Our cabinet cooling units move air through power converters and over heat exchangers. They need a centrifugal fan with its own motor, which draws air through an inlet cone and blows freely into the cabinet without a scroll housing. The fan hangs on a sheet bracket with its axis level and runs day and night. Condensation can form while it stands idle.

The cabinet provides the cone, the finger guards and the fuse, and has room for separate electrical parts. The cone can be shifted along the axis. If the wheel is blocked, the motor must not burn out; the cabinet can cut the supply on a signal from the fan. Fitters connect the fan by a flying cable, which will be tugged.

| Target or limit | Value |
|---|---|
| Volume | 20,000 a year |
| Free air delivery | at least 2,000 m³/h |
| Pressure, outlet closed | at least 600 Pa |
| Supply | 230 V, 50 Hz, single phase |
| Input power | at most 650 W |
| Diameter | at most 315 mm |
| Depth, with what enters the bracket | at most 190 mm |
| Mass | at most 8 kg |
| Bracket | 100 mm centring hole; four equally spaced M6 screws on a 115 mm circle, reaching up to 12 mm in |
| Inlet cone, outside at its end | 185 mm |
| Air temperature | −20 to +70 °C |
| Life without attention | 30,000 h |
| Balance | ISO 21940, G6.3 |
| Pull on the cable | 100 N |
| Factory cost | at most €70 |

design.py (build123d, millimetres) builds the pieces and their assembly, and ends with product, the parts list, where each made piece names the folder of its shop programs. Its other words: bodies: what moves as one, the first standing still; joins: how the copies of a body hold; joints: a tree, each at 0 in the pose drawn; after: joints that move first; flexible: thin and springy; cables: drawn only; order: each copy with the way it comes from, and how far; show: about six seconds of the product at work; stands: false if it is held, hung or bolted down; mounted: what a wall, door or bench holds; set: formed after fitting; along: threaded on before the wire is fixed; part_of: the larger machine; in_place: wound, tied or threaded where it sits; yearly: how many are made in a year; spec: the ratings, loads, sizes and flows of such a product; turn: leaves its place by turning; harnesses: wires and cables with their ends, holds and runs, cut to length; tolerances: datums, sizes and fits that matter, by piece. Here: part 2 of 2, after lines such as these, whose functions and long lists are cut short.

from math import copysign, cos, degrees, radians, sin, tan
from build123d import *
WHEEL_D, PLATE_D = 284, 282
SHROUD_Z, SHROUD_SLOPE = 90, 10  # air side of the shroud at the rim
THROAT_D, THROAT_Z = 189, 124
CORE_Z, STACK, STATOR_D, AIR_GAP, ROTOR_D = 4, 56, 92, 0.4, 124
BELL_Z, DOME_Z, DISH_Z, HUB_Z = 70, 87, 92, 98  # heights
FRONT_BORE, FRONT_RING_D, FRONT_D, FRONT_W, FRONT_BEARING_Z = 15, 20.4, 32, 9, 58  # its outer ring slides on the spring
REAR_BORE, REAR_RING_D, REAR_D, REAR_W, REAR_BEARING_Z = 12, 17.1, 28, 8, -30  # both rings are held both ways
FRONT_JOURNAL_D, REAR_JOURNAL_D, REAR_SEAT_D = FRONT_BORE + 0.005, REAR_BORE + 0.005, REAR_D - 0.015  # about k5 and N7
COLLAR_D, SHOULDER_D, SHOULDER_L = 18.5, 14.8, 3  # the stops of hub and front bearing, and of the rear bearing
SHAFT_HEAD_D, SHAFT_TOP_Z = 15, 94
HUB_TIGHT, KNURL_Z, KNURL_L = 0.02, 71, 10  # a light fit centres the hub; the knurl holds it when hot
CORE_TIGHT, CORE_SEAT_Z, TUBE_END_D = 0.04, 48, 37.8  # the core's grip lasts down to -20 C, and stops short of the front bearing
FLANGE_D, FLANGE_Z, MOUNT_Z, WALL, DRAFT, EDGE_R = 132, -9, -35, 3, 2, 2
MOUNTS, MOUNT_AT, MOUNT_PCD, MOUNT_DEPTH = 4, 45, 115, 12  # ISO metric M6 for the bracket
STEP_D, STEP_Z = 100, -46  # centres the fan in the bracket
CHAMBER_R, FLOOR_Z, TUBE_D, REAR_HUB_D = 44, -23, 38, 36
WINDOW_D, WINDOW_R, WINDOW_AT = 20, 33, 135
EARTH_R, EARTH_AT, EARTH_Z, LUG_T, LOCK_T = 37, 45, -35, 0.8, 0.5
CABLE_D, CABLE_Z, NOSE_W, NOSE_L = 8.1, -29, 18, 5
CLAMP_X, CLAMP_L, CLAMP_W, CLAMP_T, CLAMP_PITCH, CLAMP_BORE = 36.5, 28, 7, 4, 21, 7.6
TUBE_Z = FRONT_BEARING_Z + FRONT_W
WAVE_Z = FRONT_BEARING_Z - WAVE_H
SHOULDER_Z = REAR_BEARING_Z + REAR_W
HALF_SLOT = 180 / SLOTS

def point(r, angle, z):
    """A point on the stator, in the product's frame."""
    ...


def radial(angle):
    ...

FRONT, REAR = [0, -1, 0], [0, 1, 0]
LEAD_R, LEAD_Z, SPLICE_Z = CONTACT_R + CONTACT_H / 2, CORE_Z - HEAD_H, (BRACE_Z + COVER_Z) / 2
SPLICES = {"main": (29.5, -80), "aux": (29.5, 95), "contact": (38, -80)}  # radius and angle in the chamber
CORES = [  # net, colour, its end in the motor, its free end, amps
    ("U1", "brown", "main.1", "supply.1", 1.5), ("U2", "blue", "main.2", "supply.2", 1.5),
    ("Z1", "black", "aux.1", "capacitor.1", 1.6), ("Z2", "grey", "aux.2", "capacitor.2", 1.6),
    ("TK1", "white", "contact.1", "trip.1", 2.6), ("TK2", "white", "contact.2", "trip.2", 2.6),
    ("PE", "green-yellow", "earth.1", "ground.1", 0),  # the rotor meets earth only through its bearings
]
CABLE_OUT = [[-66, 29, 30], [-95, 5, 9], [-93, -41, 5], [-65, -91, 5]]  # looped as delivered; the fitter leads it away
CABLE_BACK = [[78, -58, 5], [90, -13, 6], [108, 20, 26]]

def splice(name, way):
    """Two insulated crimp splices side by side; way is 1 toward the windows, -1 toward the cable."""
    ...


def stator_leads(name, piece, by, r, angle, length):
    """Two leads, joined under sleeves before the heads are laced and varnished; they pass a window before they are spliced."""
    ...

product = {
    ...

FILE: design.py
    "harnesses": [stator_leads("main", "Main winding-1", "solder", LEAD_R, HALF_SLOT - WINDOW_AT, 45),
                  stator_leads("aux", "Auxiliary winding-1", "solder", 35, HALF_SLOT + WINDOW_AT, 48),
                  stator_leads("contact", "Thermal contact-1", "lead", LEAD_R, -HALF_SLOT - WINDOW_AT, 54), {
        "name": "Lead", "after": "Grommet-1",
        "ends": {
            **{name: splice(name, -1) for name in SPLICES},
            "earth": {"on": "Earth screw-1", "by": "ring M4", "at": point(EARTH_R, EARTH_AT, EARTH_Z), "out": radial(EARTH_AT + 95),
                      "row": REAR, "after": "Earth screw-1"},
            "inner": {"by": "strip", "at": point(CLAMP_X - CLAMP_W / 2 - 4.5, 0, CABLE_Z), "along": radial(180)},
            "outer": {"by": "strip", "at": [138, 30, 47], "along": [0.9, 0, 0.45]},
            "supply": {"by": "open", "at": [176, 48, 60], "out": [-1, -0.4, 0]},
            "capacitor": {"by": "open", "at": [179, 34, 49], "out": [-0.7, 0, 0.7]},
            "trip": {"by": "open", "at": [186, 26, 61], "out": [-1, 0, 0.3]},
            "ground": {"by": "open", "at": [165, 24, 36], "out": [0, 0, 1]}},
        "holds": {"clamp": {"by": "Cable clamp-1", "at": point(CLAMP_X + CLAMP_W / 2 - 1, 0, CABLE_Z), "along": radial(0),
                            "after": "Cable clamp-1"},
                  "a": {"at": [-36, -111, 5], "along": [0.92, -0.4, 0]}, "b": {"at": [-21, -116, 5], "along": [0.98, -0.22, 0]},
                  "c": {"at": [28, -113, 5], "along": [0.94, 0.33, 0]}, "d": {"at": [58, -95, 5], "along": [0.74, 0.67, 0]}},
        "runs": [["inner", CLAMP_W + 3.5, "clamp", 265, point(FLANGE_D / 2 + 2 * NOSE_L, 0, CABLE_Z), *CABLE_OUT, "a"],
                 {"via": ["a", 16, "b"], "cover": "white shrink"}, ["b", 50, "c"], {"via": ["c", 35.3, "d"], "cover": "white shrink"},
                 ["d", 167, *CABLE_BACK, "outer"],
                 ["inner", 42, "main"], ["inner", 48, "aux"], ["inner", 50, "contact"],
                 # The earth core lies in a loop, so that it is the last to go taut (IEC 60335-1)
                 ["inner", 110, point(28, 50, -41), point(35, 95, -41), point(40, 130, -36), point(41, 100, -37), "earth"],
                 ["outer", 47, "supply"], ["outer", 46, "capacitor"], ["outer", 55, "trip"], ["outer", 36, "ground"]],
        "cables": [{"kind": "7x0.75 silicone cable", "d": CABLE_D, "from": "inner", "to": "outer",
                    "cores": [[net, str(i), str(i), colour, amps] for i, (net, colour, _, _, amps) in enumerate(CORES, 1)]}],
        # The wires are the cable's own cores, with no joint where the sheath ends
        "wires": [[net, f"{strip}.{i}", end, f"0.75 mm2 silicone {colour}", amps] for i, (net, colour, inside, outside, amps) in enumerate(CORES, 1)
                  for strip, end in (("inner", inside), ("outer", outside))]}],
    "show": [{"move": {"wheel": 1440}, "seconds": 6, "steady": True}],
    "tolerances": {
        "Shaft": {"datums": [[SHOULDER_D / 2 - 0.5, 0, SHOULDER_Z], [REAR_JOURNAL_D / 2, 0, REAR_BEARING_Z + REAR_W / 2]],
                  "features": [{"at": [FRONT_JOURNAL_D / 2, 0, FRONT_BEARING_Z + FRONT_W / 2], "size": "js5"},
                               {"at": [REAR_JOURNAL_D / 2, 0, REAR_BEARING_Z + REAR_W / 2], "size": "js5"},
                               {"at": [(SHAFT_HEAD_D + HUB_TIGHT) / 2, 0, DOME_Z], "size": "js5"},
                               {"at": [COLLAR_D / 2 - 0.5, 0, TUBE_Z], "place": 0.05}]},  # with the flange's, sets the spring's room
        "Stator flange": {"datums": [[REAR_D / 2 - 1, 0, SHOULDER_Z], [(TUBE_D + CORE_TIGHT) / 2, 0, STACK / 2]],
                          "features": [{"at": [FRONT_D / 2, 0, FRONT_BEARING_Z + FRONT_W / 2], "size": "H7"},
                                       {"at": [REAR_SEAT_D / 2, 0, REAR_BEARING_Z + REAR_W / 2], "size": "JS7", "position": 0.04},
                                       {"at": [(TUBE_D + CORE_TIGHT) / 2, 0, STACK / 2], "size": "js6"},
                                       {"at": [FRONT_D / 2 - 1, 0, WAVE_Z], "place": 0.1}]},
        "Stator core": {"features": [{"at": [0, TUBE_D / 2, STACK / 2], "size": "JS6"}]},
        "Rotor bell": {"features": [{"at": [SHAFT_HEAD_D / 2, 0, DOME_Z], "size": "JS6"}]},
    },
    "stands": False,
    "mounted": ["Stator flange-1"],
    "part_of": "cabinet cooling unit",  # it has the inlet cone, guards, fuse and capacitor, and feeds the motor through TK1 and TK2
    "spec": {
        "volts": 230, "watts": 590, "rpm": 2680, "ip": 10, "celsius": [-20, 70], "grams": 7000,
        "size": [WHEEL_D, THROAT_Z - STEP_Z, WHEEL_D],
        "mates": [["Stator flange-1", f"PCD {MOUNT_PCD}"], ["Stator flange-1", "M6"]],
        "loads": [{"joint": "wheel", "newton_metres": 1.4}],
        "flows": [{"of": "air", "bar": 0.008, "in": point(THROAT_D / 4, 0, THROAT_Z - 5), "out": point(WHEEL_D / 2 - 5, 0, SHROUD_Z / 2)}],
    },
}
